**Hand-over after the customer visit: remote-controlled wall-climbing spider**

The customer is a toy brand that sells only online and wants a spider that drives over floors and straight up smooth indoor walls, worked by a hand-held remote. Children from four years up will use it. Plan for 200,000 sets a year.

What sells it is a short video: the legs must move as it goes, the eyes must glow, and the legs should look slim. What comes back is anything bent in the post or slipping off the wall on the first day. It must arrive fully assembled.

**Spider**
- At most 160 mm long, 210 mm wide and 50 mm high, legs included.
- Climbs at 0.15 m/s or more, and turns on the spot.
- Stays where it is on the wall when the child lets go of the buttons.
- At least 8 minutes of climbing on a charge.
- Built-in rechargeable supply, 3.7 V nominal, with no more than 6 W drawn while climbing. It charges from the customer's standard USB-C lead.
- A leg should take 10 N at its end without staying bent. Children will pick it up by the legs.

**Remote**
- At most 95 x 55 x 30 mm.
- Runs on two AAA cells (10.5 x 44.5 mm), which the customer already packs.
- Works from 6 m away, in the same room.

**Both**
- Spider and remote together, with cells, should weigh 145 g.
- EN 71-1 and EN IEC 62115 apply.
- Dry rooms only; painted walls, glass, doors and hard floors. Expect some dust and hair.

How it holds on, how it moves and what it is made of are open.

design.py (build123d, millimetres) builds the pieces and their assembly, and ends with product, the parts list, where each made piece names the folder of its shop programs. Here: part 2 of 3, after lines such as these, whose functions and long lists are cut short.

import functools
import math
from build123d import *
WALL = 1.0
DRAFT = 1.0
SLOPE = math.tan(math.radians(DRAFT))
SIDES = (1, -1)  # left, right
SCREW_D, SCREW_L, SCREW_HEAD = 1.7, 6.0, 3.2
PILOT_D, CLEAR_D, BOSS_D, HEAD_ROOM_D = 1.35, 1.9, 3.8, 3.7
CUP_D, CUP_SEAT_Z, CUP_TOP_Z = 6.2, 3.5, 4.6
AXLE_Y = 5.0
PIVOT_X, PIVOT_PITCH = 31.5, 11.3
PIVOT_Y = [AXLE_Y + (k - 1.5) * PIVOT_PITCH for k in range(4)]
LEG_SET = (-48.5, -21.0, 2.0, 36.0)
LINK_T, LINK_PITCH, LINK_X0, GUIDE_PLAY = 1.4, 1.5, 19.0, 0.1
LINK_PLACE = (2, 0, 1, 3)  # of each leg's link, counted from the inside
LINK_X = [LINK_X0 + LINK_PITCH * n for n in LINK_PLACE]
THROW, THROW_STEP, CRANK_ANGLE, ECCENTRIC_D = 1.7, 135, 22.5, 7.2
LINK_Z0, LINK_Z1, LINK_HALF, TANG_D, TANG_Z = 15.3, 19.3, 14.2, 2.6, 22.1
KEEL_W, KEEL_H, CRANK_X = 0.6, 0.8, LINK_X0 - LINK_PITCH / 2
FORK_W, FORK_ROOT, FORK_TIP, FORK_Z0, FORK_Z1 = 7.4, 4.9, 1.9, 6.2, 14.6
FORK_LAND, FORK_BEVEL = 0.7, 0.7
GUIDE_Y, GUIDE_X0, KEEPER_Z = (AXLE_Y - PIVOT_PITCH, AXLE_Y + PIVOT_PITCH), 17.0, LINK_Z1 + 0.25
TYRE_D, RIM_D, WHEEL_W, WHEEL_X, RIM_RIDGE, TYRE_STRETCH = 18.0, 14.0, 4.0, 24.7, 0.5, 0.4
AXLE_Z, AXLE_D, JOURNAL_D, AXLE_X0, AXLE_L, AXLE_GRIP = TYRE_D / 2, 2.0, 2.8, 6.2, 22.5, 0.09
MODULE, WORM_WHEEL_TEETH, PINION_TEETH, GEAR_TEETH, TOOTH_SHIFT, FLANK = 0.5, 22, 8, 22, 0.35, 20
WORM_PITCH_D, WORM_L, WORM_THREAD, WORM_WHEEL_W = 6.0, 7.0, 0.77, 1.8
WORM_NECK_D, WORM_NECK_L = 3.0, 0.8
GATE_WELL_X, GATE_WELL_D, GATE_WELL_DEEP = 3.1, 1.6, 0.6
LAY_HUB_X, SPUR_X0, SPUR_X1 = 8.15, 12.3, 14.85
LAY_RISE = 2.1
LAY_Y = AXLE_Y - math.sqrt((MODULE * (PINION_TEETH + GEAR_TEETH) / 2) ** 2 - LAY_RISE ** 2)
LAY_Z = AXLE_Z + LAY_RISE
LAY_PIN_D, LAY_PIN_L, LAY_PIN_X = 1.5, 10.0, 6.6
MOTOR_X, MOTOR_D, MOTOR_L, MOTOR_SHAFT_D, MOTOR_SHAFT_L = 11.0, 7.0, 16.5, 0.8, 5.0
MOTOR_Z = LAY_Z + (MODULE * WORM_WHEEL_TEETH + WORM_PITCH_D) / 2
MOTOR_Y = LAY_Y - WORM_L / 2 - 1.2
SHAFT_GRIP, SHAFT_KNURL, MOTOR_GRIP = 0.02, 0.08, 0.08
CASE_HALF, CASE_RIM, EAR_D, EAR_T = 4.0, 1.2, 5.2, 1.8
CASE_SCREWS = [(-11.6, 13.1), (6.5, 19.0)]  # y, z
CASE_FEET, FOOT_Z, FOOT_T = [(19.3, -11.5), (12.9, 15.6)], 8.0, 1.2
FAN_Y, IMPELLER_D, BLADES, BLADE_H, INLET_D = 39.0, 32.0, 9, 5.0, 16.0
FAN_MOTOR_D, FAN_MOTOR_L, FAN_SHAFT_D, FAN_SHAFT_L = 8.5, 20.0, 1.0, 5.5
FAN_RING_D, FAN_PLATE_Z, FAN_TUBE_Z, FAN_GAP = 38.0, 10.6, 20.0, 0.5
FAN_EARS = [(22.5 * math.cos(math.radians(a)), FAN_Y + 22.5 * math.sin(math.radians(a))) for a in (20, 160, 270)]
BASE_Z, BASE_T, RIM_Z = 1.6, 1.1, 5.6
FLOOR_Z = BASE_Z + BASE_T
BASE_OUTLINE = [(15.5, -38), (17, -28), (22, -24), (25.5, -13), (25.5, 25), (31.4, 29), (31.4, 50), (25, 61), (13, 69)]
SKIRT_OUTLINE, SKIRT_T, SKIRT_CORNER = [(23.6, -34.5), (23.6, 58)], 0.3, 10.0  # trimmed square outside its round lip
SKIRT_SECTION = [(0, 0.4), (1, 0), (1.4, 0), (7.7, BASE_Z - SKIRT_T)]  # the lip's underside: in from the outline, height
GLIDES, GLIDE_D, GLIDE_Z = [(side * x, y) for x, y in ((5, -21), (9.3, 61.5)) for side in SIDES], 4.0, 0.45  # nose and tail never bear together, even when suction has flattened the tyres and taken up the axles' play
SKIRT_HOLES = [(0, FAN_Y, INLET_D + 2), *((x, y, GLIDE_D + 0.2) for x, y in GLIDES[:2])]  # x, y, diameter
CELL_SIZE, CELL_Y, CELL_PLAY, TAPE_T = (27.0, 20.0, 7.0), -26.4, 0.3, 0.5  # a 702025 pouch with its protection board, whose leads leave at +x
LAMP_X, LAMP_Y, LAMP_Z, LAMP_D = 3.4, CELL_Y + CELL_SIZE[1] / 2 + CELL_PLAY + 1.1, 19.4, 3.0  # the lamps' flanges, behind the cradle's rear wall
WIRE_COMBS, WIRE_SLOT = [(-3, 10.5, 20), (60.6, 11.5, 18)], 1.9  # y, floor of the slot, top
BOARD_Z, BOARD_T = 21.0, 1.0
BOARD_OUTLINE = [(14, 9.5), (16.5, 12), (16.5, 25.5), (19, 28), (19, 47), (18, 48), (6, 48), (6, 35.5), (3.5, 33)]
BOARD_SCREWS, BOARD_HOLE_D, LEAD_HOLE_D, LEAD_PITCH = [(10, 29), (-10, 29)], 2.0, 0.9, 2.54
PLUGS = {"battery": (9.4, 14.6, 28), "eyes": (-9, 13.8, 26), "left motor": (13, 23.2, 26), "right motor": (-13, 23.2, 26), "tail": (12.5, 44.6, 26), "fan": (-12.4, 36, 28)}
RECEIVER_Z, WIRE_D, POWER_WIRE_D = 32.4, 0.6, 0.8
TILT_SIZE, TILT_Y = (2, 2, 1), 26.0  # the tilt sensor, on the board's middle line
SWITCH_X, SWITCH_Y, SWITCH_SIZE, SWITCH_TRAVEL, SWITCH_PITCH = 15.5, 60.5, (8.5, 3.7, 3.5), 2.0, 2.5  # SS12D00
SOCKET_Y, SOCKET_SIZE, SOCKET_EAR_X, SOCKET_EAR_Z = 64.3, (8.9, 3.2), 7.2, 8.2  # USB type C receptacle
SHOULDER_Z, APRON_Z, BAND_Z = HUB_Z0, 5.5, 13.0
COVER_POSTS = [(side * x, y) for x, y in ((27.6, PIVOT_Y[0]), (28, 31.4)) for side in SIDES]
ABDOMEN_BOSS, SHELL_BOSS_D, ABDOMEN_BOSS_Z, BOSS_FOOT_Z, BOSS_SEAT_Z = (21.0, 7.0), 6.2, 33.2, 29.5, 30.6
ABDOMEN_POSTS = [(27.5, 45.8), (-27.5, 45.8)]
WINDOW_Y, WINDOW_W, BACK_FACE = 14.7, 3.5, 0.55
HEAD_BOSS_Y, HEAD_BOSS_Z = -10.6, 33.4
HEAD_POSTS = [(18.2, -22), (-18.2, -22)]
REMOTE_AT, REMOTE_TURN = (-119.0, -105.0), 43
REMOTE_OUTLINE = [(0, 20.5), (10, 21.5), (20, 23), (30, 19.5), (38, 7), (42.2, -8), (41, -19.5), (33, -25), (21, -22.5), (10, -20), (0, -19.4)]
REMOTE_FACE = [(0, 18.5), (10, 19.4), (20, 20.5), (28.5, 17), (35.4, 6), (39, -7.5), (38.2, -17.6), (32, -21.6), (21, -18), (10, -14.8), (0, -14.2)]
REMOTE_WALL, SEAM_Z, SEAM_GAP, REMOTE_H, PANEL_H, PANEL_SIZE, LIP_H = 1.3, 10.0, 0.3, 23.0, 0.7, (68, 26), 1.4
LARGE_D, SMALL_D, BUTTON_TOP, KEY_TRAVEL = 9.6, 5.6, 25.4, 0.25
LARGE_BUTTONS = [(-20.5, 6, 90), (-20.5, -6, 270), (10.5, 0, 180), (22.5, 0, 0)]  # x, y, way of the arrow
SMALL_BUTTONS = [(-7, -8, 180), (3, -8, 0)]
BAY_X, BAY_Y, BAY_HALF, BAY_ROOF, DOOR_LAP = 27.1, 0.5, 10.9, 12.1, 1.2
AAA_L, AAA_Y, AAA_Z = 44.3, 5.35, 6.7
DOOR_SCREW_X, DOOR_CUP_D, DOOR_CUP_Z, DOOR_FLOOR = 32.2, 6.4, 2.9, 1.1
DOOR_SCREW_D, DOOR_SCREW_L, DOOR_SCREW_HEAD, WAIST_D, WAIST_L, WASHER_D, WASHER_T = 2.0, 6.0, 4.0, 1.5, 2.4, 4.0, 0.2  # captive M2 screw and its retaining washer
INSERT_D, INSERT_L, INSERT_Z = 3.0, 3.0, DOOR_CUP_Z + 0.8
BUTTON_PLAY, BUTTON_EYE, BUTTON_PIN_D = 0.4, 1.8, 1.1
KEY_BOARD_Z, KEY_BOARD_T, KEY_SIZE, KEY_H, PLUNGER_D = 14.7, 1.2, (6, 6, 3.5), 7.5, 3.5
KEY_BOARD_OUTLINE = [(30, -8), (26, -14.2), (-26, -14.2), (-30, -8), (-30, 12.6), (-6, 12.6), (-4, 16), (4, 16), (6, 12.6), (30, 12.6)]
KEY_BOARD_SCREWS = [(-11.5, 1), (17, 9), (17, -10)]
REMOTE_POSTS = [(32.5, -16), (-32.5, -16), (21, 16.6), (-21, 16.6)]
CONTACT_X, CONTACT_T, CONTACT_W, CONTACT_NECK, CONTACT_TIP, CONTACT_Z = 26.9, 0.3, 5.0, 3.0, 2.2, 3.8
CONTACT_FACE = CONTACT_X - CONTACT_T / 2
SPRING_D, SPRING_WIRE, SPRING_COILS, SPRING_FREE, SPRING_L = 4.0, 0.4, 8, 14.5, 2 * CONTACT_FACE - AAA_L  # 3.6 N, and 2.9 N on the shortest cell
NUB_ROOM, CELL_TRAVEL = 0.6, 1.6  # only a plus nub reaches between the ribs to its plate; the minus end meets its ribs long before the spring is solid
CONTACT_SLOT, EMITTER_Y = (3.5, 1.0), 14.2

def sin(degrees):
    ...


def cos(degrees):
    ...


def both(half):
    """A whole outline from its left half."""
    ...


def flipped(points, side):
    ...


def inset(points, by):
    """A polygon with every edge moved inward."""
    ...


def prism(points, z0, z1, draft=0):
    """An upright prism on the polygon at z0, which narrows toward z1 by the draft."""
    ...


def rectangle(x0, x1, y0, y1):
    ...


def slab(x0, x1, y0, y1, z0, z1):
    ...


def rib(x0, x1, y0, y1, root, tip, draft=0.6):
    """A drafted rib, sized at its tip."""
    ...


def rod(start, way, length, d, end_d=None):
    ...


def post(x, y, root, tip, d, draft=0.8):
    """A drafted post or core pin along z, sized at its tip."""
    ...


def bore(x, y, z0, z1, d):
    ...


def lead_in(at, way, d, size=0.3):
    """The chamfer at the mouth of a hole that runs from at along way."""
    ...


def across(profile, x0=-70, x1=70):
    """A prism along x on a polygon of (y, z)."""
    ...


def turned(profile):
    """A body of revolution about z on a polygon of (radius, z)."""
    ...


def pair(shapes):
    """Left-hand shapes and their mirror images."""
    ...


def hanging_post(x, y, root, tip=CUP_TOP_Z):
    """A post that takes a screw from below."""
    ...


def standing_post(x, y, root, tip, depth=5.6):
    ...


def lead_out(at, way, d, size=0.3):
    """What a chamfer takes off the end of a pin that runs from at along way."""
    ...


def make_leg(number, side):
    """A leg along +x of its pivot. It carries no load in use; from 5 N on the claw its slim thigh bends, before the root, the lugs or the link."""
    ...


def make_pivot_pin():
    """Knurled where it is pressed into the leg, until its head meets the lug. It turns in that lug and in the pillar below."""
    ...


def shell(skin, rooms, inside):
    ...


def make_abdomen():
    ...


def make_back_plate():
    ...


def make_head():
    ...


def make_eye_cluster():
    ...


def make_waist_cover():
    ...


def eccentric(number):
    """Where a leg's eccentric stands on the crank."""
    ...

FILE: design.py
def make_crank():
    """Four eccentrics, each three eighths of a turn after the last leg's, so that neighbouring legs swing nearly opposite."""
    with BuildPart() as crank:
        for number, place in enumerate(LINK_PLACE):
            with BuildSketch(Plane.XY.offset(place * LINK_PITCH)):
                with Locations(eccentric(number)):
                    Circle(ECCENTRIC_D / 2)
            extrude(amount=LINK_PITCH)
        add([bore(0, 0, 0, 4 * LINK_PITCH, AXLE_D - AXLE_GRIP), lead_in((0, 0, 0), (0, 0, 1), AXLE_D - AXLE_GRIP, 0.2)], mode=Mode.SUBTRACT)
    return crank.part


def fork_slot(grow, z):
    half, centre = FORK_W / 2 + grow, FORK_Z1 - FORK_W / 2
    side = [(half, centre), (half, FORK_Z0 + 0.7), (half + 1, FORK_Z0 - 0.7)]
    corners = [(x, y, z) for x, y in both(side)]
    return Wire([*(Edge.make_line(a, b) for a, b in zip(corners, corners[1:])), Edge.make_three_point_arc(corners[-1], (0, centre + half, z), corners[0])])


def make_link(reach):
    """A Scotch yoke: the fork rides on an eccentric, and the tang, reach from it, in a leg's tail. The fork's bevels keep it off the next eccentric,
    and the keel under the bar runs in a groove of its own."""
    root, tip, tang = FORK_W / 2 + FORK_ROOT, FORK_W / 2 + FORK_TIP, TANG_D / 2
    end, foot = max(LINK_HALF, reach + tang + 1.4), LINK_Z1 + 0.4
    with BuildPart() as link:
        with BuildSketch():
            Polygon((-LINK_HALF, LINK_Z1), (-LINK_HALF, LINK_Z0), (-root, LINK_Z0), (-tip, FORK_Z0), (tip, FORK_Z0), (root, LINK_Z0), (end, LINK_Z0), (end, LINK_Z1),
                    (reach + tang + 1, LINK_Z1), (reach + tang + 0.5, foot), (reach - tang - 0.5, foot), (reach - tang - 1, LINK_Z1), align=None)
        extrude(amount=LINK_T / 2, both=True)
        levels = ((FORK_BEVEL, -LINK_T / 2), (0, -FORK_LAND / 2), (0, FORK_LAND / 2), (FORK_BEVEL, LINK_T / 2))
        add(Solid.make_loft([fork_slot(*level) for level in levels], ruled=True), mode=Mode.SUBTRACT)
        bevels = [[(LINK_Z0, way * KEEL_W / 2), (LINK_Z0 + KEEL_H, way * LINK_T / 2), (LINK_Z0, way * LINK_T / 2)] for way in SIDES]
        add([across(bevel, *span) for bevel in bevels for span in ((-LINK_HALF, -root), (root, end))], mode=Mode.SUBTRACT)
        add(rod((reach, foot, 0), (0, 1, 0), TANG_Z - foot, TANG_D).cut(lead_out((reach, TANG_Z, 0), (0, -1, 0), TANG_D)))
    return link.part


def teeth(count, shift, thinner, addendum):
    """An involute gear's face, with a tooth on +x."""
    pitch = MODULE * count / 2
    base, tip, root = pitch * cos(FLANK), pitch + MODULE * (addendum + shift), pitch - MODULE * (1.25 - shift)
    thick = MODULE * (math.pi / 2 + 2 * shift * math.tan(math.radians(FLANK))) - thinner

    def half(r):
        roll = math.acos(min(base / r, 1))
        return math.degrees(thick / 2 / pitch + math.tan(math.radians(FLANK)) - math.radians(FLANK) - math.tan(roll) + roll)

    def at(r, angle):
        return r * cos(angle), r * sin(angle), 0

    edges, radii = [], (base, (base + tip) / 2, tip)
    for k in range(count):
        a, step = k * 360 / count, 360 / count
        up, down = [at(r, a - half(r)) for r in radii], [at(r, a + half(r)) for r in reversed(radii)]
        edges += [Edge.make_line(at(root, a - half(base)), up[0]), Edge.make_three_point_arc(*up), Edge.make_line(up[-1], down[0]), Edge.make_three_point_arc(*down),
                  Edge.make_line(down[-1], at(root, a + half(base))), Edge.make_line(at(root, a + half(base)), at(root, a + step - half(base)))]
    return Face(Wire(edges))


def gate_well():
    """Sinks the axle gear's gate below the face that the worm wheel passes."""
    return post(GATE_WELL_X, 0, -1, GATE_WELL_DEEP, GATE_WELL_D, 5)


def make_axle_gear():
    with BuildPart() as gear:
        with BuildSketch():
            add(teeth(GEAR_TEETH, -TOOTH_SHIFT, 0.07, 0.95), rotation=180 / GEAR_TEETH)
            Circle((AXLE_D - AXLE_GRIP) / 2, mode=Mode.SUBTRACT)
        extrude(amount=SPUR_X1 - SPUR_X0)
        add([lead_in((0, 0, SPUR_X1 - SPUR_X0), (0, 0, -1), AXLE_D - AXLE_GRIP, 0.2), gate_well()], mode=Mode.SUBTRACT)
    return gear.part


def make_worm_wheel():
    """Worm wheel and pinion in one, with the worm's plane at z = 0."""
    with BuildPart() as gear:
        extrude(teeth(WORM_WHEEL_TEETH, 0, 0.13, 0.92), amount=WORM_WHEEL_W / 2, both=True)
        extrude(teeth(PINION_TEETH, TOOTH_SHIFT, 0.04, 0.8), amount=SPUR_X1 - MOTOR_X, dir=(0, 0, 1))
        add(bore(0, 0, 0, LAY_HUB_X - MOTOR_X, 3.6))
        add([bore(0, 0, -5, 5, LAY_PIN_D + 0.12), lead_in((0, 0, SPUR_X1 - MOTOR_X), (0, 0, -1), LAY_PIN_D + 0.12, 0.15)], mode=Mode.SUBTRACT)
    return gear.part


def worm_grooves():
    lead, pitch, slope = math.pi * MODULE, WORM_PITCH_D / 2, math.tan(math.radians(FLANK))
    z = WORM_L / 2 - 3.5 * lead
    corners = [(pitch + out, 0, z + way * ((lead - WORM_THREAD) / 2 + out * slope)) for out, way in ((-1.25 * MODULE, -1), (1.2 * MODULE, -1), (1.2 * MODULE, 1), (-1.25 * MODULE, 1))]
    turn = Solid.sweep(Face(Wire.make_polygon(corners)), Wire([Edge.make_helix(lead, lead, pitch, (0, 0, z))]), is_frenet=True)
    return [turn.moved(Pos(0, 0, k * lead)) for k in range(7)]


def worm_cores():
    """The blind seat on whose floor the motor's shaft stops, and the coring from the far end."""
    seat = MOTOR_SHAFT_L - 1.2
    return [[bore(0, 0, -1, seat, MOTOR_SHAFT_D - SHAFT_GRIP), lead_in((0, 0, 0), (0, 0, 1), MOTOR_SHAFT_D - SHAFT_GRIP)], [post(0, 0, WORM_L + 1, seat + WALL, 2.2)]]


def make_worm():
    """One start, right-handed, with a lead angle under 5 degrees, so that it holds the toy on the wall. Its neck keeps the thread 1 mm off the motor's front stops."""
    with BuildPart() as worm:
        add(bore(0, 0, WORM_NECK_L, WORM_L, WORM_PITCH_D + 2 * MODULE).rotate(Axis.Z, 70))
        add(bore(0, 0, 0, WORM_NECK_L, WORM_NECK_D))
        for groove in worm_grooves():
            add(groove, mode=Mode.SUBTRACT, clean=False)
        for core in worm_cores():
            add(core, mode=Mode.SUBTRACT, clean=False)
    return worm.part


def axle_profile():
    r, journal, gear, crank = AXLE_D / 2, JOURNAL_D / 2, SPUR_X1 - AXLE_X0, CRANK_X - AXLE_X0
    return [(0, 0), (r - 0.3, 0), (r, 0.4), (r, gear), (journal, gear), (journal, crank), (r, crank), (r, AXLE_L - 0.4), (r - 0.3, AXLE_L), (0, AXLE_L)]


def make_axle():
    """Knurled under the gear, the crank and the wheel. Gear and crank stop on the journal's shoulders, 0.15 off the case, and the wheel on the crank."""
    with BuildPart() as axle:
        with BuildSketch(Plane.XZ):
            Polygon(*axle_profile(), align=None)
        revolve(axis=Axis.Z)
    return axle.part


def make_gear_pin():
    with BuildPart() as pin:
        Cylinder(LAY_PIN_D / 2, LAY_PIN_L, align=(Align.CENTER, Align.CENTER, Align.MIN))
        chamfer(pin.edges().filter_by(GeomType.CIRCLE), 0.15)
    return pin.part


def rim_ridge(r):
    """The ridge that keeps the tyre on, as (radius, z)."""
    return [(r + out, WHEEL_W / 2 + z) for out, z in ((0, -0.8), (RIM_RIDGE, -0.3), (RIM_RIDGE, 0.3), (0, 0.8))]


def make_wheel():
    hole, rim, hub = (AXLE_D - AXLE_GRIP) / 2, RIM_D / 2, CRANK_X + 4 * LINK_PITCH - WHEEL_X
    with BuildPart() as wheel:
        with BuildSketch(Plane.XZ):
            Polygon((hole + 0.3, hub), (2.1, hub), (2.15, 1.5), (rim - 1.05, 1.5), (rim - 1, 0), (rim, 0), *rim_ridge(rim), (rim, WHEEL_W - 0.4), (rim - 0.3, WHEEL_W), (rim - 1, WHEEL_W),
                    (rim - 1.05, 2.5), (2.15, 2.5), (2.1, WHEEL_W), (hole, WHEEL_W), (hole, hub + 0.3), align=None)
        revolve(axis=Axis.Z)
    return wheel.part


def make_tyre():
    """Stretched over the rim and its ridge."""
    seat = (RIM_D - TYRE_STRETCH) / 2
    with BuildPart() as tyre:
        with BuildSketch(Plane.XZ):
            Polygon((TYRE_D / 2, 0), (TYRE_D / 2, WHEEL_W), (seat, WHEEL_W), *rim_ridge(seat)[::-1], (seat, 0), align=None)
        revolve(axis=Axis.Z)
        fillet(tyre.edges().filter_by(GeomType.CIRCLE).group_by(SortBy.RADIUS)[-1], 0.6)
    return tyre.part


def case_outline(grow):
    """The room round the gears and the worm, seen along the axle."""
    with BuildSketch(Plane.YZ, mode=Mode.PRIVATE) as outline:
        with Locations((AXLE_Y, AXLE_Z)):
            Circle(6.3 + grow)
        with Locations((LAY_Y, LAY_Z)):
            Circle(6.5 + grow)
        with Locations((LAY_Y, MOTOR_Z - 2)):
            RectangleRounded(WORM_L + 2.4 + 2 * grow, 12 + 2 * grow, 0.5 + grow)
    return outline.sketch


def case_openings():
    """For the motor's leads, and for the axle gear, which runs close over the floor."""
    return [rod((MOTOR_X, MOTOR_Y - MOTOR_L - 2, MOTOR_Z), (0, 1, 0), 3, 4.6), slab(MOTOR_X - CASE_HALF, MOTOR_X + CASE_HALF, AXLE_Y - 4.6, AXLE_Y + 4.6, 0, 5)]


def case_half(way):
    """What the two halves of the left gear housing share: way is 1 for the outer one, -1 for the inner."""
    rear = MOTOR_Y - MOTOR_L
    with BuildPart() as half:
        extrude(case_outline(CASE_RIM).moved(Pos(MOTOR_X, 0, 0)), amount=CASE_HALF + WALL, dir=(way, 0, 0), taper=DRAFT)
        cradle = rod((MOTOR_X, rear - 2, MOTOR_Z), (0, 1, 0), MOTOR_L + 2.5, MOTOR_D + 2 * CASE_RIM)
        add(cradle.split(Plane((MOTOR_X, 0, 0), z_dir=(way, 0, 0))).split(Plane((MOTOR_X, rear - CASE_RIM, 0), z_dir=(-way * SLOPE, 1, 0))))
        for y, z in CASE_SCREWS:
            add(rod((MOTOR_X, y, z), (way, 0, 0), CASE_HALF + WALL if way > 0 else EAR_T, EAR_D, EAR_D - 0.2))
        y, z = CASE_SCREWS[1]
        add(across([(y - 1.6, z), (y - 2.6, AXLE_Z + 6), (y + 1.2, AXLE_Z + 6), (y + 1.2, z)], *sorted((MOTOR_X, MOTOR_X + way * 1.2))))  # web to the rear ear
        extrude(case_outline(0).moved(Pos(MOTOR_X, 0, 0)), amount=CASE_HALF, dir=(way, 0, 0), taper=DRAFT, mode=Mode.SUBTRACT)
        add(rod((MOTOR_X, rear, MOTOR_Z), (0, 1, 0), MOTOR_L + 0.3, MOTOR_D - MOTOR_GRIP), mode=Mode.SUBTRACT)
        near, far = sorted((MOTOR_X + way * 2, MOTOR_X + way * (CASE_HALF + 0.5)))
        add(slab(near, far, MOTOR_Y, MOTOR_Y + 1, MOTOR_Z - 1.5, MOTOR_Z + 1.5))  # the motor's front stop
        add(slab(0, 30, -30, 30, -5, FLOOR_Z), mode=Mode.SUBTRACT)
        add(case_openings(), mode=Mode.SUBTRACT)
    return half.part


def case_pegs(grow):
    """Rings round the screws, which locate the lid."""
    return [rod((MOTOR_X - 0.6 - grow, y, z), (1, 0, 0), 0.6 + grow, 2.9 + grow) for y, z in CASE_SCREWS]


def case_webs():
    """From the outer wall to the two feet, as (y, z)."""
    front, rear = CASE_FEET[0][1] - 2.2, CASE_FEET[1][1] + 2.2
    return [[(front, FOOT_Z), (LAY_Y - 5, FOOT_Z), (LAY_Y - 5, 13), (front, 13)], [(AXLE_Y + 5, FOOT_Z), (rear, FOOT_Z), (rear, FOOT_Z + FOOT_T), (AXLE_Y + 5, 13.5)]]

def make_gear_case(side):
    """The outer half, with the axle's main bearing, the gear pin's seat and two feet."""
    wall_x, (front_x, front_y), (rear_x, rear_y) = MOTOR_X + CASE_HALF, *CASE_FEET
    with BuildPart() as case:
        add(case_half(1))
        add(rod((wall_x + 0.5, AXLE_Y, AXLE_Z), (1, 0, 0), CRANK_X - 0.15 - wall_x - 0.5, JOURNAL_D + 2.4))
        add(rod((wall_x + 0.5, LAY_Y, LAY_Z), (1, 0, 0), 2.2, 3.8))
        add([across(web, wall_x, wall_x + WALL) for web in case_webs()])
        for x, y, root, tip in ((front_x, front_y, wall_x + 0.5, front_x + 2.2), (rear_x, rear_y, wall_x + 0.5, MOTOR_X)):
            ends = [(at, SLOPE * (at - x) * math.copysign(0.7, root - tip)) for at in (root, tip)]
            add(Solid.make_loft([Wire.make_polygon([(at, u, z) for u, z in rectangle(y - 2.1 - more, y + 2.1 + more, FOOT_Z, FOOT_Z + FOOT_T + more)]) for at, more in ends], ruled=True))
        add(case_pegs(0))
        holes = [rod((wall_x - 1, AXLE_Y, AXLE_Z), (1, 0, 0), 6, JOURNAL_D + 0.12), lead_in((wall_x, AXLE_Y, AXLE_Z), (1, 0, 0), JOURNAL_D + 0.12),
                 rod((LAY_PIN_X, LAY_Y, LAY_Z), (1, 0, 0), LAY_PIN_L + 0.05, LAY_PIN_D + 0.04), lead_in((wall_x, LAY_Y, LAY_Z), (1, 0, 0), LAY_PIN_D + 0.04, 0.2)]
        add(holes + [rod((MOTOR_X - 1, y, z), (1, 0, 0), 7, PILOT_D - 0.08, PILOT_D + 0.08) for y, z in CASE_SCREWS] + [bore(x, y, FOOT_Z - 0.5, FOOT_Z + FOOT_T + 0.5, CLEAR_D) for x, y in CASE_FEET], mode=Mode.SUBTRACT)
        if side < 0:
            mirror(about=Plane.YZ, mode=Mode.REPLACE)
    return case.part


def make_gear_lid(side):
    wall_x = MOTOR_X - CASE_HALF
    with BuildPart() as lid:
        add(case_half(-1))
        add(rod((wall_x - 0.5, LAY_Y, LAY_Z), (-1, 0, 0), 1, 3.7))
        for y, z, d, end in ((AXLE_Y, AXLE_Z, AXLE_D + 0.12, wall_x - 2), (LAY_Y, LAY_Z, LAY_PIN_D + 0.04, LAY_PIN_X - 0.05)):
            add(rod((wall_x - 0.4, y, z), (1, 0, 0), LAY_HUB_X - 0.15 - wall_x + 0.4, d + 2.2))
            add([rod((end, y, z), (1, 0, 0), 4, d), lead_in((LAY_HUB_X - 0.15, y, z), (-1, 0, 0), d)], mode=Mode.SUBTRACT)
        add(case_pegs(0.1) + [rod((MOTOR_X - 3, y, z), (1, 0, 0), 4, CLEAR_D) for y, z in CASE_SCREWS], mode=Mode.SUBTRACT)
        if side < 0:
            mirror(about=Plane.YZ, mode=Mode.REPLACE)
    return lid.part


def make_motor(d, length, shaft):
    """A coreless motor's can with two solder tags; its face is at z = 0."""
    with BuildPart() as motor:
        Cylinder(d / 2, length, align=(Align.CENTER, Align.CENTER, Align.MAX))
        chamfer(motor.edges().filter_by(GeomType.CIRCLE), 0.3)
        add([slab(x - 0.4, x + 0.4, -0.15, 0.15, -length - 0.8, -length) for x in (-1.1, 1.1)])
        add(bore(0, 0, 0, 2 - length, shaft + 0.04), mode=Mode.SUBTRACT)
    return motor.part


def make_rotor(length, shaft, out):
    """A motor's shaft, with a straight knurl where the worm or the impeller is pressed on."""
    radii = ((shaft + SHAFT_KNURL) / 2, (shaft - SHAFT_KNURL) / 2)
    with BuildPart() as rotor:
        add(bore(0, 0, 2.05 - length, out, shaft))
        chamfer(rotor.edges().sort_by(Axis.Z)[-1], 0.15)
        add(prism([(radii[k % 2] * cos(22.5 * k), radii[k % 2] * sin(22.5 * k)) for k in range(16)], out - 3.2, out - 0.5))
    return rotor.part


def blade(z, thick):
    """A backward-curved blade's outline."""
    spine = Edge.make_three_point_arc(*((r * cos(a), r * sin(a), z) for r, a in ((7.6, 0), (11.8, 22), (IMPELLER_D / 2 - 0.7, 48))))
    left, right = ([spine @ t + Vector(-(spine % t).Y, (spine % t).X) * (way * thick / 2) for t in (0, 0.5, 1)] for way in (1, -1))
    nose, tail = spine @ 0 - (spine % 0) * (thick / 2), spine @ 1 + (spine % 1) * (thick / 2)
    return Wire([Edge.make_three_point_arc(*points) for points in (left, (left[2], tail, right[2]), right[::-1], (right[0], nose, left[0]))])


def make_impeller():
    """The blades hang from a disc and run just over the floor; z = 0 is their tips. It turns clockwise, seen from above.
    The shaft stops on the floor of its blind bore, which sets the running gaps."""
    shaft_end = FAN_PLATE_Z + WALL - FAN_SHAFT_L - FLOOR_Z - FAN_GAP
    with BuildPart() as impeller:
        with BuildSketch(Plane.XZ):
            Polygon((0, 1.4), (1.5, 1.4), (2.0, BLADE_H - 0.8), (3, BLADE_H), (IMPELLER_D / 2, BLADE_H), (IMPELLER_D / 2, BLADE_H + 1.1), (1.7, BLADE_H + 1.1), (1.6, BLADE_H + 1.9), (0, BLADE_H + 1.9), align=None)
        revolve(axis=Axis.Z)
        with PolarLocations(0, BLADES):
            add(Solid.make_loft([blade(0, 0.95), blade(BLADE_H + 0.3, 1.15)], ruled=True))
        add([bore(0, 0, shaft_end, 8, FAN_SHAFT_D - SHAFT_GRIP), lead_in((0, 0, BLADE_H + 1.9), (0, 0, -1), FAN_SHAFT_D - SHAFT_GRIP)], mode=Mode.SUBTRACT)
    return impeller.part


def sectors(inner, outer, count, spoke, turn=0):
    """Arc-shaped openings between spokes."""
    with BuildSketch(mode=Mode.PRIVATE) as openings:
        Circle(outer)
        Circle(inner, mode=Mode.SUBTRACT)
        with PolarLocations(0, count, start_angle=turn):
            Rectangle(outer + 1, spoke, align=(Align.MIN, Align.CENTER), mode=Mode.SUBTRACT)
    return openings.sketch


def make_fan_frame():
    """Shrouds the impeller, seats the motor and carries the main board. Air leaves upward through four arcs."""
    top, ring = FAN_PLATE_Z + WALL, FAN_RING_D / 2
    with BuildPart() as frame:
        with BuildSketch(Plane.XY.offset(FAN_PLATE_Z)):
            with Locations((0, FAN_Y)):
                Circle(ring + 1.3)
            with Locations(FAN_EARS):
                Circle(2.9)
            with Locations((0, FAN_Y)):
                add(sectors(12.5, ring - 1, 4, 5, 45), mode=Mode.SUBTRACT)
                Circle(1.6, mode=Mode.SUBTRACT)
            with Locations(FAN_EARS):
                Circle(CLEAR_D / 2, mode=Mode.SUBTRACT)
        extrude(amount=WALL)
        seat = FAN_MOTOR_D / 2 + 0.02
        with Locations((0, FAN_Y)):
            add(turned([(ring, FLOOR_Z + 0.1), (ring + 0.95, FLOOR_Z + 0.1), (ring + 1.05, FAN_PLATE_Z), (ring - 0.1, FAN_PLATE_Z)]))
            add(turned([(seat, top), (seat + 1.25, top), (seat + 1.1, FAN_TUBE_Z), (seat + 0.4, FAN_TUBE_Z), (seat + 0.1, FAN_TUBE_Z - 0.6), (seat, top + 3)]))
        add([standing_post(x, y, top, BOARD_Z) for x, y in BOARD_SCREWS])
    return frame.part


def chassis_cups():
    """Where screws go up into the cover, the head and the abdomen."""
    return [*COVER_POSTS, *HEAD_POSTS, *ABDOMEN_POSTS]


def cup_recesses():
    return [post(x, y, BASE_Z - 1, CUP_SEAT_Z, HEAD_ROOM_D) for x, y in chassis_cups()]


def wire_comb(y, half, root, floor, top):
    """A wall across the middle line, with a slot that the wires are pressed into."""
    slot = prism(rectangle(-WIRE_SLOT / 2, WIRE_SLOT / 2, y - 2, y + 2), floor, top + 1, -0.6)
    return rib(-half, half, y - 0.5, y + 0.5, root, top).cut(slot)


def lamp_seat():
    """The left lamp's notch, and the flat that its flange lies against."""
    r = LAMP_D / 2 + 0.02
    notch = rod((LAMP_X, LAMP_Y - 2, LAMP_Z), (0, 1, 0), 3, 2 * r).fuse(prism(rectangle(LAMP_X - r, LAMP_X + r, LAMP_Y - 2, LAMP_Y + 1), LAMP_Z, LAMP_Z + 2, -2))
    return notch.fuse(slab(0, 8, LAMP_Y, LAMP_Y + 1, LAMP_Z - 2.2, LAMP_Z + 2))


def make_chassis():
    long, wide, _ = CELL_SIZE
    link_x0, link_x1 = LINK_X0 - LINK_T / 2 - GUIDE_PLAY, max(LINK_X) + LINK_T / 2 + GUIDE_PLAY
    with BuildPart() as chassis:
        add(prism(both(BASE_OUTLINE), BASE_Z, RIM_Z, DRAFT))
        add(prism(inset(both(BASE_OUTLINE), WALL + 0.15), FLOOR_Z, RIM_Z + 1, -DRAFT), mode=Mode.SUBTRACT)
        add(slab(-30, 30, GUIDE_Y[0], GUIDE_Y[1], FLOOR_Z, 10), mode=Mode.SUBTRACT)
        add(pair([slab(WHEEL_X - 0.7, 30, AXLE_Y - 8, AXLE_Y + 8, 0, 10)]), mode=Mode.SUBTRACT)
        # cradle for the cell, with a gap for its leads
        pocket = rectangle(-long / 2 - CELL_PLAY, long / 2 + CELL_PLAY, CELL_Y - wide / 2 - CELL_PLAY, CELL_Y + wide / 2 + CELL_PLAY)
        add(prism(inset(pocket, -1.1), 8.5, FLOOR_Z - 0.3, -0.6))
        add([prism(pocket, FLOOR_Z, 9, -DRAFT), prism(rectangle(0, long / 2 + 2, CELL_Y - 4, CELL_Y + 4), 5.7, 9, -3)], mode=Mode.SUBTRACT)
        # combs that keep the wires on the middle line; the first also seats the two lamps that shine into the eyes
        add([wire_comb(y, 2.1, FLOOR_Z - 0.3, floor, top) for y, floor, top in WIRE_COMBS])
        add(wire_comb(LAMP_Y - 0.5, LAMP_X + LAMP_D / 2 + 0.95, 8, 9.5, LAMP_Z + LAMP_D / 2))
        add(pair([lamp_seat()]), mode=Mode.SUBTRACT)
        # guide walls, notched for the four links, with a groove for each keel; the inner cheek props the waist cover's rib
        cheek, prop, seat = SHOULDER_Z - 1.2 * WALL - 0.2, KEEPER_Z - 0.1, LINK_Z0 - 0.15
        groove = ((-KEEL_W / 2 - 0.3, seat + 0.6), (-KEEL_W / 2, seat), (KEEL_W / 2, seat), (KEEL_W / 2 + 0.3, seat + 0.6))
        notch = [(link_x0 - 0.4, prop + 0.1), (link_x0, prop - 0.4), (link_x0, seat + 1), *((x + u, z) for x in sorted(LINK_X) for u, z in groove),
                 (link_x1, seat + 1), (link_x1, cheek - 0.4), (link_x1 + 0.3, cheek), (30, cheek), (30, prop + 0.1)]
        for y in GUIDE_Y:
            wall = rib(GUIDE_X0 - 0.2, link_x1 + 0.95, y - 0.55, y + 0.55, FLOOR_Z - 0.3, prop)
            add(pair([wall.cut(Solid.extrude(Face(Wire.make_polygon([(x, y - 2, z) for x, z in notch])), (0, 4, 0)))]))
        add([standing_post(x, y, FLOOR_Z - 0.3, FOOT_Z, 5.3) for x, y in CASE_FEET + flipped(CASE_FEET, -1)])
        add([standing_post(x, y, FLOOR_Z - 0.3, FAN_PLATE_Z) for x, y in FAN_EARS])
        add([standing_post(side * SOCKET_EAR_X, SOCKET_Y, FLOOR_Z - 0.3, SOCKET_EAR_Z, 5.5) for side in SIDES])
        add(rib(-3, 3, BOARD_OUTLINE[0][1] + 0.6, BOARD_OUTLINE[0][1] + 1.7, FLOOR_Z - 0.3, BOARD_Z))  # rest under the board's front edge
        x, y = COVER_POSTS[0]  # ears for the cover's front screws
        add(pair([rib(x - CUP_D / 2 - 0.2, x, y - CUP_D / 2 + 0.1, y + CUP_D / 2 - 0.1, BASE_Z, RIM_Z - 0.1)]))
        x, y = HEAD_POSTS[0]  # webs from the cradle to the cups for the head's screws
        add(pair([rib(long / 2 + CELL_PLAY + 0.5, x, y - 2.4, y + 2.4, FLOOR_Z - 0.3, RIM_Z - 0.2)]))
        for x, y in chassis_cups():
            add(post(x, y, BASE_Z, RIM_Z - 0.1, CUP_D))
            add([post(x, y, 8, CUP_TOP_Z, BOSS_D + 0.25, 4), bore(x, y, 0, 6, CLEAR_D)], mode=Mode.SUBTRACT)
        add(cup_recesses(), mode=Mode.SUBTRACT)
        # seats for the two switches and the charging socket, reached from below
        half_long, half_wide = SWITCH_SIZE[0] / 2 + 0.1, SWITCH_SIZE[1] / 2 + 0.1
        seat = rectangle(SWITCH_X - half_long, SWITCH_X + half_long, SWITCH_Y - half_wide, SWITCH_Y + half_wide)
        add(pair([prism(inset(seat, -1.05), FLOOR_Z - 0.3, RIM_Z - 0.1, DRAFT)]))
        add(pair([prism(seat, FLOOR_Z, 8), prism(seat, RIM_Z - 0.5, RIM_Z + 0.1, -30), slab(SWITCH_X - 2.3, SWITCH_X + 2.3, SWITCH_Y - 1.1, SWITCH_Y + 1.1, 0, 4)]), mode=Mode.SUBTRACT)
        with BuildSketch(Plane.XY.offset(BASE_Z)):
            with Locations((0, SOCKET_Y)):
                SlotOverall(SOCKET_SIZE[0] + 0.3, SOCKET_SIZE[1] + 0.3)
            with Locations((0, FAN_Y)):
                add(sectors(2.6, INLET_D / 2, 6, 1.2))
        extrude(amount=BASE_T, mode=Mode.SUBTRACT)
        # two glides each at nose and tail; those at the nose locate the skirt
        add([turned([(0, GLIDE_Z), (0.8, GLIDE_Z), (1.6, GLIDE_Z + 0.5), (GLIDE_D / 2, BASE_Z), (0, BASE_Z)]).moved(Pos(x, y, 0)) for x, y in GLIDES])
    return chassis.part


def skirt_form(lift, back):
    """A block from the plane at back up to the skirt's underside, or to its top if lifted by the film's thickness."""
    def ring(inside, z):
        plan = Face(Wire.make_polygon([(x, y, z) for x, y in inset(both(SKIRT_OUTLINE), inside)]))
        return plan.fillet_2d(SKIRT_CORNER - inside, plan.vertices()).outer_wire()

    rings = [ring(inside, z + lift) for inside, z in SKIRT_SECTION]
    lip = [face for a, b in zip(rings, rings[1:]) for face in Shell.make_loft([a, b], ruled=True).faces()]
    block = prism(inset(both(SKIRT_OUTLINE), -4), back, SKIRT_SECTION[0][1] + lift).faces().sort_by(Axis.Z)
    return Solid(Shell([*block[:-1], Face(block[-1].outer_wire(), [rings[0]]), *lip, Face(rings[-1])])).fix()


def make_skirt():
    """Airtight film of soft, matt PVC (100 MPa), stuck on over its whole flat middle. The lip slopes down to the tyres' plane and is bent
    against the wall as they flatten; suction closes 0.6 more. Its rim turns up, so that it rides over joints."""
    with BuildPart() as skirt:
        add(skirt_form(SKIRT_T, -1))
        add(skirt_form(0, -2), mode=Mode.SUBTRACT)
        add(prism(both(SKIRT_OUTLINE), -1, 3), mode=Mode.INTERSECT)
        add([bore(x, y, 0, 3, d) for x, y, d in SKIRT_HOLES], mode=Mode.SUBTRACT)
    return skirt.part


def make_cell_tape():
    with BuildPart() as tape:
        with BuildSketch():
            RectangleRounded(CELL_SIZE[0] - 3, CELL_SIZE[1] - 3, 1)
        extrude(amount=TAPE_T)
    return tape.part


def make_battery():
    with BuildPart() as cell:
        Box(*CELL_SIZE, align=(Align.CENTER, Align.CENTER, Align.MIN))
        fillet(cell.edges(), 1.2)
    return cell.part


def receiver_leads():
    """Pins 1 to 3: output, ground and supply. With the lens up and the leads leaving toward the tail, pin 1 is at +x."""
    return [(k * LEAD_PITCH, WINDOW_Y) for k in (1, 0, -1)]


def make_main_board():
    with BuildPart() as board:
        with BuildSketch():
            Polygon(*both(BOARD_OUTLINE), align=None)
            with Locations(BOARD_SCREWS):
                Circle(BOARD_HOLE_D / 2, mode=Mode.SUBTRACT)
            with Locations(receiver_leads()):
                Circle(LEAD_HOLE_D / 2, mode=Mode.SUBTRACT)
        extrude(amount=BOARD_T)
    return board.part


def make_receiver():
    """TSOP38238, 5 x 6.95 x 4.8, with its leads formed so that it looks up through the window in the back; z = 0 is the board's top."""
    z = RECEIVER_Z - BOARD_Z - BOARD_T
    lead = [(4, z + 1), (5.6, z + 1), (0.2, 2.4), (0.2, -BOARD_T - 1), (-0.2, -BOARD_T - 1), (-0.2, 2.5), (4.95, z + 0.6), (4, z + 0.6)]
    with BuildPart() as receiver:
        add(slab(-2.5, 2.5, -2.5, 4.45, z, z + 2.8))
        with Locations((0, 0, z + 2.8)):
            Sphere(2)
        add([across(lead, x - 0.25, x + 0.25) for x, _ in receiver_leads()])
    return receiver.part


def make_tilt_sensor():
    with BuildPart() as sensor:
        Box(*TILT_SIZE, align=(Align.CENTER, Align.CENTER, Align.MIN))
    return sensor.part


def make_lamp():
    with BuildPart() as lamp:
        add([bore(0, 0, 0, 1, 3.8), bore(0, 0, 1, 3.7, LAMP_D), slab(-1.5, -1, -0.25, 0.25, -4, 0), slab(1, 1.5, -0.25, 0.25, -4, 0)])
        with Locations((0, 0, 3.7)):
            Sphere(1.5)
    return lamp.part


def make_switch():
    long, wide, high = SWITCH_SIZE
    with BuildPart() as switch:
        Box(long, wide, high, align=(Align.CENTER, Align.CENTER, Align.MIN))
        add([slab(x - 0.3, x + 0.3, -0.15, 0.15, high, high + 1.6) for x in (-SWITCH_PITCH, 0, SWITCH_PITCH)])
        reach = SWITCH_TRAVEL / 2
        add([slab(-1.5 - reach, 1.5 + reach, -1.25, 1.25, 0.4, 2.1), slab(-0.9 - reach, 0.9 + reach, -0.8, 0.8, 0, 1)], mode=Mode.SUBTRACT)
    return switch.part


def make_switch_knob():
    with BuildPart() as knob:
        add([slab(-1.5, 1.5, -1.2, 1.2, 0.42, 2.05), slab(-0.75, 0.75, -0.75, 0.75, -2, 0.5)])
    return knob.part


def make_socket():
    """USB type C receptacle (8.34 x 2.56 mouth) with two screw ears; z = 0 is its mouth."""
    ears = SOCKET_EAR_Z - BASE_Z
    with BuildPart() as socket:
        with BuildSketch():
            SlotOverall(*SOCKET_SIZE)
        extrude(amount=ears)
        with BuildSketch(Plane.XY.offset(ears)):
            SlotCenterToCenter(2 * SOCKET_EAR_X, 4)
            with Locations((SOCKET_EAR_X, 0), (-SOCKET_EAR_X, 0)):
                Circle(CLEAR_D / 2, mode=Mode.SUBTRACT)
        extrude(amount=1)
        with BuildSketch():
            SlotOverall(8.34, 2.56)
        extrude(amount=6.2, mode=Mode.SUBTRACT)
        add([slab(-3.3, 3.3, -0.35, 0.35, 1.2, 6.3), *(slab(x - 0.4, x + 0.4, -0.15, 0.15, ears + 1, ears + 2.4) for x in (-1.1, 1.1))])
    return socket.part


def make_screw():
    with BuildPart() as screw:
        with BuildSketch(Plane.XZ):
            Polygon((0, -SCREW_L), (0.15, -SCREW_L), (SCREW_D / 2, 1.36 - SCREW_L), (SCREW_D / 2, 0), (SCREW_HEAD / 2, 0), (SCREW_HEAD / 2, 0.8), (1.1, 1.4), (0, 1.4), align=None)
        revolve(axis=Axis.Z)
        add([slab(-0.9, 0.9, -0.2, 0.2, 0.6, 2), slab(-0.2, 0.2, -0.9, 0.9, 0.6, 2)], mode=Mode.SUBTRACT)
    return screw.part


def remote_ring(z, face, deep):
    """A plan of the remote: face runs from 0 at the seam's outline to 1 at the top's."""
    points = both([(x + (u - x) * face, y + (v - y) * face) for (x, y), (u, v) in zip(REMOTE_OUTLINE, REMOTE_FACE)])
    points = inset(points, deep) if deep else points
    return Wire([Edge.make_spline([Vector(x, y, z) for x, y in points[3:] + points[:3]], periodic=True, parameters=list(range(len(points) + 1)))])


def remote_body(rows, ruled=False):
    return Solid.make_loft([remote_ring(*row) for row in rows], ruled=ruled)


def remote_top_skin():
    with BuildPart() as skin:
        add(remote_body([(SEAM_Z, 0, 0), (14, 0.08, 0), (17.5, 0.3, 0), (20.5, 0.62, 0), (22.4, 0.9, 0), (REMOTE_H, 1, 0.5)]))
        with BuildSketch(Plane.XY.offset(REMOTE_H)):
            SlotOverall(*PANEL_SIZE)
        extrude(amount=PANEL_H, taper=30, clean=False)
        with BuildSketch(Plane.XY.offset(REMOTE_H + PANEL_H)):
            for (x0, y0, _), (x1, y1, _) in (LARGE_BUTTONS[:2], LARGE_BUTTONS[2:]):
                SlotCenterPoint(((x0 + x1) / 2, (y0 + y1) / 2), (x1, y1), LARGE_D + 2.8)
        extrude(amount=-0.5, mode=Mode.SUBTRACT, clean=False)
        add([bore(x, y, 20, 26, d + 0.4) for buttons, d in ((LARGE_BUTTONS, LARGE_D), (SMALL_BUTTONS, SMALL_D)) for x, y, _ in buttons], mode=Mode.SUBTRACT, clean=False)
    return skin.part


def emitter_window():
    return rod((0, EMITTER_Y + 1, SEAM_Z), (0, 1, 0), 9, 3.4)


def remote_top_rooms():
    hollow = remote_body([(SEAM_Z - 1, 0, 1.7), (14, 0.08, 1.65), (17.3, 0.3, 1.6), (20, 0.62, 1.5), (REMOTE_H - REMOTE_WALL, 0.9, 1.6)])
    groove = remote_body([(SEAM_Z - 1, 0, 1.28), (SEAM_Z + LIP_H + 0.2, 0, 1.36)], True)
    seam = slab(-50, 50, -30, 30, SEAM_Z - 1, SEAM_Z + SEAM_GAP).cut(remote_body([(SEAM_Z - 2, 0, SEAM_GAP), (SEAM_Z + 1, 0, SEAM_GAP)], True))
    return [hollow, groove, seam, emitter_window()]


def remote_top_inside():
    """Screw posts, and the pins that keep the buttons' arrows straight."""
    z = REMOTE_H - 0.7
    pins = [post(x + (d / 2 + BUTTON_EYE) * cos(arrow), y + (d / 2 + BUTTON_EYE) * sin(arrow), z, REMOTE_H - REMOTE_WALL - 2.2, BUTTON_PIN_D)
            for buttons, d in ((LARGE_BUTTONS, LARGE_D), (SMALL_BUTTONS, SMALL_D)) for x, y, arrow in buttons]
    return pins + [hanging_post(x, y, z, SEAM_Z) for x, y in REMOTE_POSTS] + [hanging_post(x, y, z, KEY_BOARD_Z + KEY_BOARD_T) for x, y in KEY_BOARD_SCREWS]


def make_remote_top():
    return shell(remote_top_skin(), remote_top_rooms(), remote_top_inside())


def door_face(grow):
    with BuildSketch(mode=Mode.PRIVATE) as outline:
        with Locations((0, BAY_Y)):
            RectangleRounded(2 * (BAY_X + DOOR_LAP + grow), 2 * (BAY_HALF + DOOR_LAP + grow), 1.5 + grow)
        with Locations((DOOR_SCREW_X - 2, BAY_Y)):
            SlotCenterToCenter(4, DOOR_CUP_D + 2 * grow)
    return outline.sketch.face()


def cell_ends():
    """For each contact: its side, its y, and how far from the middle its ribs begin, short at a plus end and long at a minus end."""
    return [(side, BAY_Y + plus * AAA_Y, CONTACT_FACE - (NUB_ROOM if side == plus else SPRING_L - CELL_TRAVEL)) for plus in SIDES for side in SIDES]


def remote_bottom_hollows():
    """What the mould forms from below: the cell bay with the ribs that flank each contact, the door's seat and the screw wells."""
    bay = prism(rectangle(-BAY_X, BAY_X, BAY_Y - BAY_HALF, BAY_Y + BAY_HALF), BAY_ROOF, -1, -0.6)
    flank = CONTACT_W / 2 + 0.25
    ribs = [rib(*sorted((side * x, side * (BAY_X + 1))), *sorted((y + way * flank, y + way * (flank + 1.3))), BAY_ROOF + 1, CONTACT_Z) for side, y, x in cell_ends() for way in SIDES]
    seat = Solid.extrude(door_face(0.15).moved(Pos(0, 0, -1)), (0, 0, REMOTE_WALL + 1))
    hook_way = slab(-BAY_X - DOOR_LAP - 0.15, -BAY_X + 1, BAY_Y - 3.3, BAY_Y + 3.3, 0, 3.6)
    wells = [post(x, y, -1, SEAM_Z - 1.1, HEAD_ROOM_D) for x, y in REMOTE_POSTS]
    screw_seat = [post(DOOR_SCREW_X, BAY_Y, 0, top, d) for top, d in ((DOOR_CUP_Z, DOOR_CUP_D + 0.3), (INSERT_Z, WASHER_D + 0.3), (INSERT_Z + INSERT_L + 1.8, DOOR_SCREW_D + 0.6))]
    return [bay.cut(*ribs), seat, hook_way, *screw_seat, bore(DOOR_SCREW_X, BAY_Y, 0, INSERT_Z + INSERT_L, INSERT_D), *wells]


def remote_bottom_outer():
    return remote_body([(0, 0, 3.4), (0.8, 0, 2.2), (2.8, 0, 1.0), (6, 0, 0.3), (SEAM_Z, 0, 0)])


def remote_bottom_room():
    return remote_body([(REMOTE_WALL, 0, 3.8), (3.2, 0, 3.0), (6, 0, 2.75), (9, 0, 2.66), (SEAM_Z + LIP_H + 1, 0, 2.58)])


def remote_bottom_inside():
    """The cell bay and the screw wells."""
    with BuildPart() as inside:
        add(rib(-BAY_X - 1.1, BAY_X + 1.1, BAY_Y - BAY_HALF - 1.1, BAY_Y + BAY_HALF + 1.1, 0.6, BAY_ROOF + 1.1))
        extrude(door_face(1.2).moved(Pos(0, 0, 0.6)), amount=REMOTE_WALL + 0.5, dir=(0, 0, 1))
        add([post(DOOR_SCREW_X, BAY_Y, 0.7, DOOR_CUP_Z + 1.5, DOOR_CUP_D + 2.4), post(DOOR_SCREW_X, BAY_Y, DOOR_CUP_Z, INSERT_Z + INSERT_L + 2.8, 2 * INSERT_D)])
        add([post(x, y, 1.0, SEAM_Z, 5.8) for x, y in REMOTE_POSTS])
        add([rib(x - 0.65, x + 0.65, -8, 8, BAY_ROOF + 0.5, KEY_BOARD_Z) for x in (-18, -2, 10.5)])  # rests under the keys
        half = CONTACT_W / 2 + 0.15  # the contacts come in through the roof, the springs at their free length
        reaches = [(side, y, CONTACT_FACE - (SPRING_FREE + 0.3 if x < AAA_L / 2 else 1.2)) for side, y, x in cell_ends()]
        windows = [slab(*sorted((side * x, side * BAY_X)), y - half, y + half, BAY_ROOF - 1, 15) for side, y, x in reaches]
        hook_slot = slab(-BAY_X - 4, -BAY_X - 0.9, BAY_Y - 3.3, BAY_Y + 3.3, REMOTE_WALL, 3.6)
        holes = [bore(x, y, 5, 12, CLEAR_D) for x, y in REMOTE_POSTS]
        add([*windows, hook_slot, *holes], mode=Mode.SUBTRACT)
    return inside.part


def emitter_notch():
    return [emitter_window(), slab(-1.7, 1.7, EMITTER_Y + 1, 24, SEAM_Z, 13)]


def remote_lip():
    return remote_body([(SEAM_Z - 0.5, 0, 1.4), (SEAM_Z + LIP_H, 0, 1.45)], True)


def make_remote_bottom():
    with BuildPart() as bottom:
        add(remote_bottom_outer())
        add(remote_lip(), clean=False)
        add(remote_bottom_room(), mode=Mode.SUBTRACT, clean=False)
        add(remote_bottom_inside(), clean=False)
        add(emitter_notch(), mode=Mode.SUBTRACT, clean=False)
        for hollow in remote_bottom_hollows():
            add(hollow, mode=Mode.SUBTRACT, clean=False)
    return bottom.part


def make_cell_door():
    """Hooks under the shell at one end and is screwed at the other. A retaining washer behind the cup keeps the screw in the door (EN IEC 62115)."""
    x = -BAY_X - DOOR_LAP
    with BuildPart() as door:
        extrude(door_face(0), amount=REMOTE_WALL, dir=(0, 0, 1))
        add(bore(DOOR_SCREW_X, BAY_Y, 0, DOOR_CUP_Z, DOOR_CUP_D))
        add([bore(DOOR_SCREW_X, BAY_Y, 0, DOOR_CUP_Z - DOOR_FLOOR, DOOR_SCREW_HEAD + 0.4), bore(DOOR_SCREW_X, BAY_Y, 0, 4, DOOR_SCREW_D + 0.2)], mode=Mode.SUBTRACT)
        with BuildSketch(Plane.XZ.offset(-BAY_Y)):
            Polygon((x + 1.2, 1), (x + 1.2, 2.4), (x - 1.2, 2.4), (x - 1.7, 2), (x - 1.7, REMOTE_WALL + 0.1), (x, REMOTE_WALL + 0.1), (x, 1), align=None)
        extrude(amount=3, both=True)
    return door.part


def make_door_screw():
    """A cross-recessed pan head, with its shank waisted for the retaining washer."""
    r, waist, head = DOOR_SCREW_D / 2, WAIST_D / 2, DOOR_SCREW_HEAD / 2
    with BuildPart() as screw:
        with BuildSketch(Plane.XZ):
            Polygon((0, -DOOR_SCREW_L), (r - 0.25, -DOOR_SCREW_L), (r, 0.25 - DOOR_SCREW_L), (r, -WAIST_L), (waist, -WAIST_L), (waist, 0), (head, 0), (head, 0.7), (1.2, 1.6), (0, 1.6), align=None)
        revolve(axis=Axis.Z)
        add([slab(-1.1, 1.1, -0.25, 0.25, 0.6, 2), slab(-0.25, 0.25, -1.1, 1.1, 0.6, 2)], mode=Mode.SUBTRACT)
    return screw.part


def make_washer():
    """The screw's thread is wound once through its three tongues, which then close behind it on the waist."""
    with BuildPart() as washer:
        with BuildSketch():
            Circle(WASHER_D / 2)
            Circle(WAIST_D / 2 + 0.05, mode=Mode.SUBTRACT)
            with PolarLocations(1, 3):
                Rectangle(1, 0.4, mode=Mode.SUBTRACT)
        extrude(amount=WASHER_T)
    return washer.part


def make_insert():
    with BuildPart() as insert:
        with BuildSketch():
            Circle(INSERT_D / 2)
            Circle(DOOR_SCREW_D / 2, mode=Mode.SUBTRACT)
        extrude(amount=-INSERT_L)
    return insert.part


def make_button(d):
    """Rests on a key's plunger, with play under the shell that traps its flange; the arrow and the eye for the shell's pin are at +x."""
    r, socket = d / 2, (PLUNGER_D + 0.1) / 2
    flange, seat = REMOTE_H - REMOTE_WALL - BUTTON_PLAY, KEY_BOARD_Z + KEY_BOARD_T + KEY_H
    with BuildPart() as button:
        with BuildSketch(Plane.XZ) as section:
            Polygon((0, seat), (socket, seat), (socket, flange - 0.7), (socket + 0.3, flange - 1), (r + 0.8, flange - 1), (r + 0.8, flange), (r, flange), (r - 0.05, BUTTON_TOP), (0, BUTTON_TOP), align=None)
            fillet(section.vertices().group_by(Axis.Y)[-1].sort_by(Axis.X)[-1], d / 10)
            if d > SMALL_D:
                Polygon((socket + 0.95, flange - 1), (r - 1, flange - 1), (r - 1.05, seat + 0.3), (socket + 1, seat + 0.3), align=None, mode=Mode.SUBTRACT)
        revolve(axis=Axis.Z)
        with BuildSketch(Plane.XY.offset(flange)):
            with Locations((r + BUTTON_EYE, 0)):
                Circle(1.7)
        extrude(amount=-1)
        add(bore(r + BUTTON_EYE, 0, flange - 1, flange, BUTTON_PIN_D + 0.4), mode=Mode.SUBTRACT)
        with BuildSketch(Plane.XY.offset(BUTTON_TOP)):
            RegularPolygon(d * 0.32, 3)
        extrude(amount=-0.3, mode=Mode.SUBTRACT)
    return button.part


def make_key():
    with BuildPart() as key:
        Box(*KEY_SIZE, align=(Align.CENTER, Align.CENTER, Align.MIN))
        add([bore(0, 0, 1.5 - KEY_TRAVEL, 2.5, 4.6), bore(0, 0, 2, 4, PLUNGER_D + 0.1)], mode=Mode.SUBTRACT)
    return key.part


def make_plunger():
    with BuildPart() as plunger:
        add([bore(0, 0, 1.5, 2.5, 4.5), bore(0, 0, 2, KEY_H, PLUNGER_D)])
    return plunger.part


def contact_places():
    return [(side * CONTACT_X, y) for side, y, _ in cell_ends()]


def emitter_leads():
    return [(side * LEAD_PITCH / 2, EMITTER_Y) for side in SIDES]

def make_key_board():
    with BuildPart() as board:
        with BuildSketch():
            Polygon(*KEY_BOARD_OUTLINE[::-1], align=None)
            with Locations(KEY_BOARD_SCREWS):
                Circle(BOARD_HOLE_D / 2, mode=Mode.SUBTRACT)
            with Locations(contact_places()):
                SlotOverall(*CONTACT_SLOT, rotation=90, mode=Mode.SUBTRACT)
            with Locations(emitter_leads()):
                Circle(LEAD_HOLE_D / 2, mode=Mode.SUBTRACT)
        extrude(amount=KEY_BOARD_T)
    return board.part


def contact_outline():
    """As (x, y, corner radius), with the shoulders, which stop under the board, on y = 0."""
    half = [(CONTACT_W / 2, CONTACT_Z - KEY_BOARD_Z, 1), (CONTACT_W / 2, 0, 0.2), (CONTACT_NECK / 2, 0, 0.2), (CONTACT_NECK / 2, CONTACT_TIP, 0.5)]
    return half + flipped(half, -1)[::-1]


def make_contact():
    """A plate that lies against the bay's end wall; its neck is soldered through the board."""
    with BuildPart() as contact:
        with BuildSketch() as blank:
            Polygon(*((x, y) for x, y, _ in contact_outline()), align=None)
            for x, y, r in contact_outline():
                fillet(blank.vertices().sort_by_distance((x, y, 0))[0], r)
        extrude(amount=CONTACT_T)
    return contact.part


def make_cell_spring():
    with BuildPart() as spring:
        with BuildSketch():
            Circle(SPRING_D / 2)
            Circle(SPRING_D / 2 - SPRING_WIRE, mode=Mode.SUBTRACT)
        extrude(amount=SPRING_L)
    return spring.part


def make_emitter():
    """A 3 mm infrared diode along +y, with its leads bent up through the board."""
    top = KEY_BOARD_Z + KEY_BOARD_T + 0.8 - SEAM_Z
    with BuildPart() as emitter:
        add([rod((0, 0.8, 0), (0, 1, 0), 1, 3.8), rod((0, 1.8, 0), (0, 1, 0), 2.7, 3)])
        with Locations(Pos(0, 4.5, 0) * Rot(-90, 0, 0)):
            Sphere(1.5)
        for x, _ in emitter_leads():
            add([slab(x - 0.25, x + 0.25, -0.25, 1, -0.25, 0.25), slab(x - 0.25, x + 0.25, -0.25, 0.25, 0, top)])
    return emitter.part


def make_aaa():
    with BuildPart() as cell:
        with BuildSketch(Plane.XZ):
            Polygon((0, 0), (4.75, 0), (5.15, 0.5), (5.15, 42.6), (4.75, 43.1), (1.85, 43.1), (1.85, AAA_L), (0, AAA_L), align=None)
        revolve(axis=Axis.Z)
    return cell.part


def frame(at, z_dir, x_dir=None):
    return Location(Plane(at, x_dir=x_dir, z_dir=z_dir))


def on_axle(side, x, x_dir=None):
    return frame((side * x, AXLE_Y, AXLE_Z), (side, 0, 0), x_dir or (0, side, 0))


def link_shift(number, side):
    return side * eccentric(number)[0]


def link_place(number, side):
    """Links stand with their tang toward their leg."""
    way = 1 if PIVOT_Y[number] > AXLE_Y else -1
    return frame((side * LINK_X[number], AXLE_Y + link_shift(number, side), 0), (way, 0, 0), (0, way, 0))


def leg_swing(number, shift):
    return -math.degrees(math.atan(shift / (PIVOT_X - LINK_X[number])))


def leg_place(number, side):
    angle = LEG_SET[number] + leg_swing(number, link_shift(number, side))
    return Location((side * PIVOT_X, PIVOT_Y[number], 0), (0, 0, angle if side > 0 else 180 - angle))


def tail_way(number, side):
    """From a link's tang out to its leg's pivot."""
    return list(Vector(side * (PIVOT_X - LINK_X[number]), -link_shift(number, side), 0).normalized())


def leads(terminals, way, route, plug, shift=0, red=-1, d=WIRE_D):
    """A red and a black wire from two terminals, side by side along a route, and down into a plug on the main board."""
    ends = [Vector(terminal) for terminal in terminals]
    points = [(ends[0] + ends[1]) / 2, *map(Vector, route), Vector(PLUGS[plug]) + Vector(shift, 0, 0)]
    ways = [Vector(way), *((b - a).normalized() for a, b in zip(points, points[2:])), Vector(0, 0, -1)]
    apart = [Vector(0.6 * d, 0, 0)]
    for step in reversed([ends[0] - points[0], *(Vector(w.Y, -w.X).normalized() * 0.6 * d for w in ways[1:-1])]):
        apart.insert(0, step * math.copysign(1, step.dot(apart[0])))
    return [{"d": d, "finish": "red plastic" if side == red else "black plastic", "through": [["frame", list(p + step * side), list(w)] for p, step, w in zip(points, apart, ways)]}
            for side in SIDES]


def in_comb(y, z):
    """Two points that lead a pair straight through a comb, toward the tail."""
    return [(0, y - 1.2, z), (0, y + 1.2, z)]


def tags(x, y, z, pitch):
    return [(x + side * pitch / 2, y, z) for side in SIDES]


if __name__ == "__main__":
    LEGS = [(number, side) for side in SIDES for number in range(4)]
    BUTTONS = LARGE_BUTTONS + SMALL_BUTTONS
    UP, DOWN = (0, 0, 1), (0, 0, -1)
    remote = Location((*REMOTE_AT, 0), (0, 0, REMOTE_TURN))
    lay_way = (0, AXLE_Y - LAY_Y, -LAY_RISE)
    fan_place = frame((0, FAN_Y, FAN_PLATE_Z + WALL), DOWN, (1, 0, 0))
    motor_places = [frame((side * MOTOR_X, MOTOR_Y, MOTOR_Z), (0, 1, 0), (1, 0, 0)) for side in SIDES]
    key_places = [remote * Pos(x, y, KEY_BOARD_Z + KEY_BOARD_T) for x, y, _ in BUTTONS]
    spring_places = [remote * frame((-side * CONTACT_FACE, BAY_Y + side * AAA_Y, AAA_Z), (side, 0, 0)) for side in SIDES]
    screw_places = {
        "gear": [frame((side * (MOTOR_X - EAR_T), y, z), (-side, 0, 0)) for side in SIDES for y, z in CASE_SCREWS],
        "foot": [Pos(side * x, y, FOOT_Z + FOOT_T) for side in SIDES for x, y in CASE_FEET],
        "fan": [Pos(x, y, FAN_PLATE_Z + WALL) for x, y in FAN_EARS],
        "socket": [Pos(side * SOCKET_EAR_X, SOCKET_Y, SOCKET_EAR_Z + 1) for side in SIDES],
        "board": [Pos(x, y, BOARD_Z + BOARD_T) for x, y in BOARD_SCREWS],
        "cup": [frame((x, y, CUP_SEAT_Z), DOWN) for x, y in chassis_cups()],
        "shell": [Pos(x, y, BOSS_SEAT_Z) for x, y in ((0, HEAD_BOSS_Y), ABDOMEN_BOSS, *flipped([ABDOMEN_BOSS], -1))],
        "key board": [remote * frame((x, y, KEY_BOARD_Z), DOWN) for x, y in KEY_BOARD_SCREWS],
        "remote": [remote * frame((x, y, SEAM_Z - 1.1), DOWN) for x, y in REMOTE_POSTS],
    }
    screw, pivot_pin, key, plunger, contact, aaa = make_screw(), make_pivot_pin(), make_key(), make_plunger(), make_contact(), make_aaa()
    axle, axle_gear, crank, wheel, tyre = make_axle(), make_axle_gear(), make_crank(), make_wheel(), make_tyre()
    worm, worm_wheel, gear_pin, lamp, switch, switch_knob = make_worm(), make_worm_wheel(), make_gear_pin(), make_lamp(), make_switch(), make_switch_knob()
    drive_motor, drive_rotor = make_motor(MOTOR_D, MOTOR_L, MOTOR_SHAFT_D), make_rotor(MOTOR_L, MOTOR_SHAFT_D, MOTOR_SHAFT_L)
    long_link, short_link = make_link(1.5 * PIVOT_PITCH), make_link(0.5 * PIVOT_PITCH)
    large_button, small_button, cell_spring = make_button(LARGE_D), make_button(SMALL_D), make_cell_spring()

    assembly = Compound(children=[
        Location() * make_chassis(),  # Chassis-1
        Location() * make_skirt(),  # Skirt-1
        Location() * make_waist_cover(),  # Waist cover-1
        Location() * make_head(),  # Head-1
        Location() * make_eye_cluster(),  # Eye cluster-1
        Location() * make_abdomen(),  # Abdomen-1
        Location() * make_back_plate(),  # Back plate-1
        leg_place(0, 1) * make_leg(0, 1),  # Left front leg-1
        leg_place(1, 1) * make_leg(1, 1),  # Left second leg-1
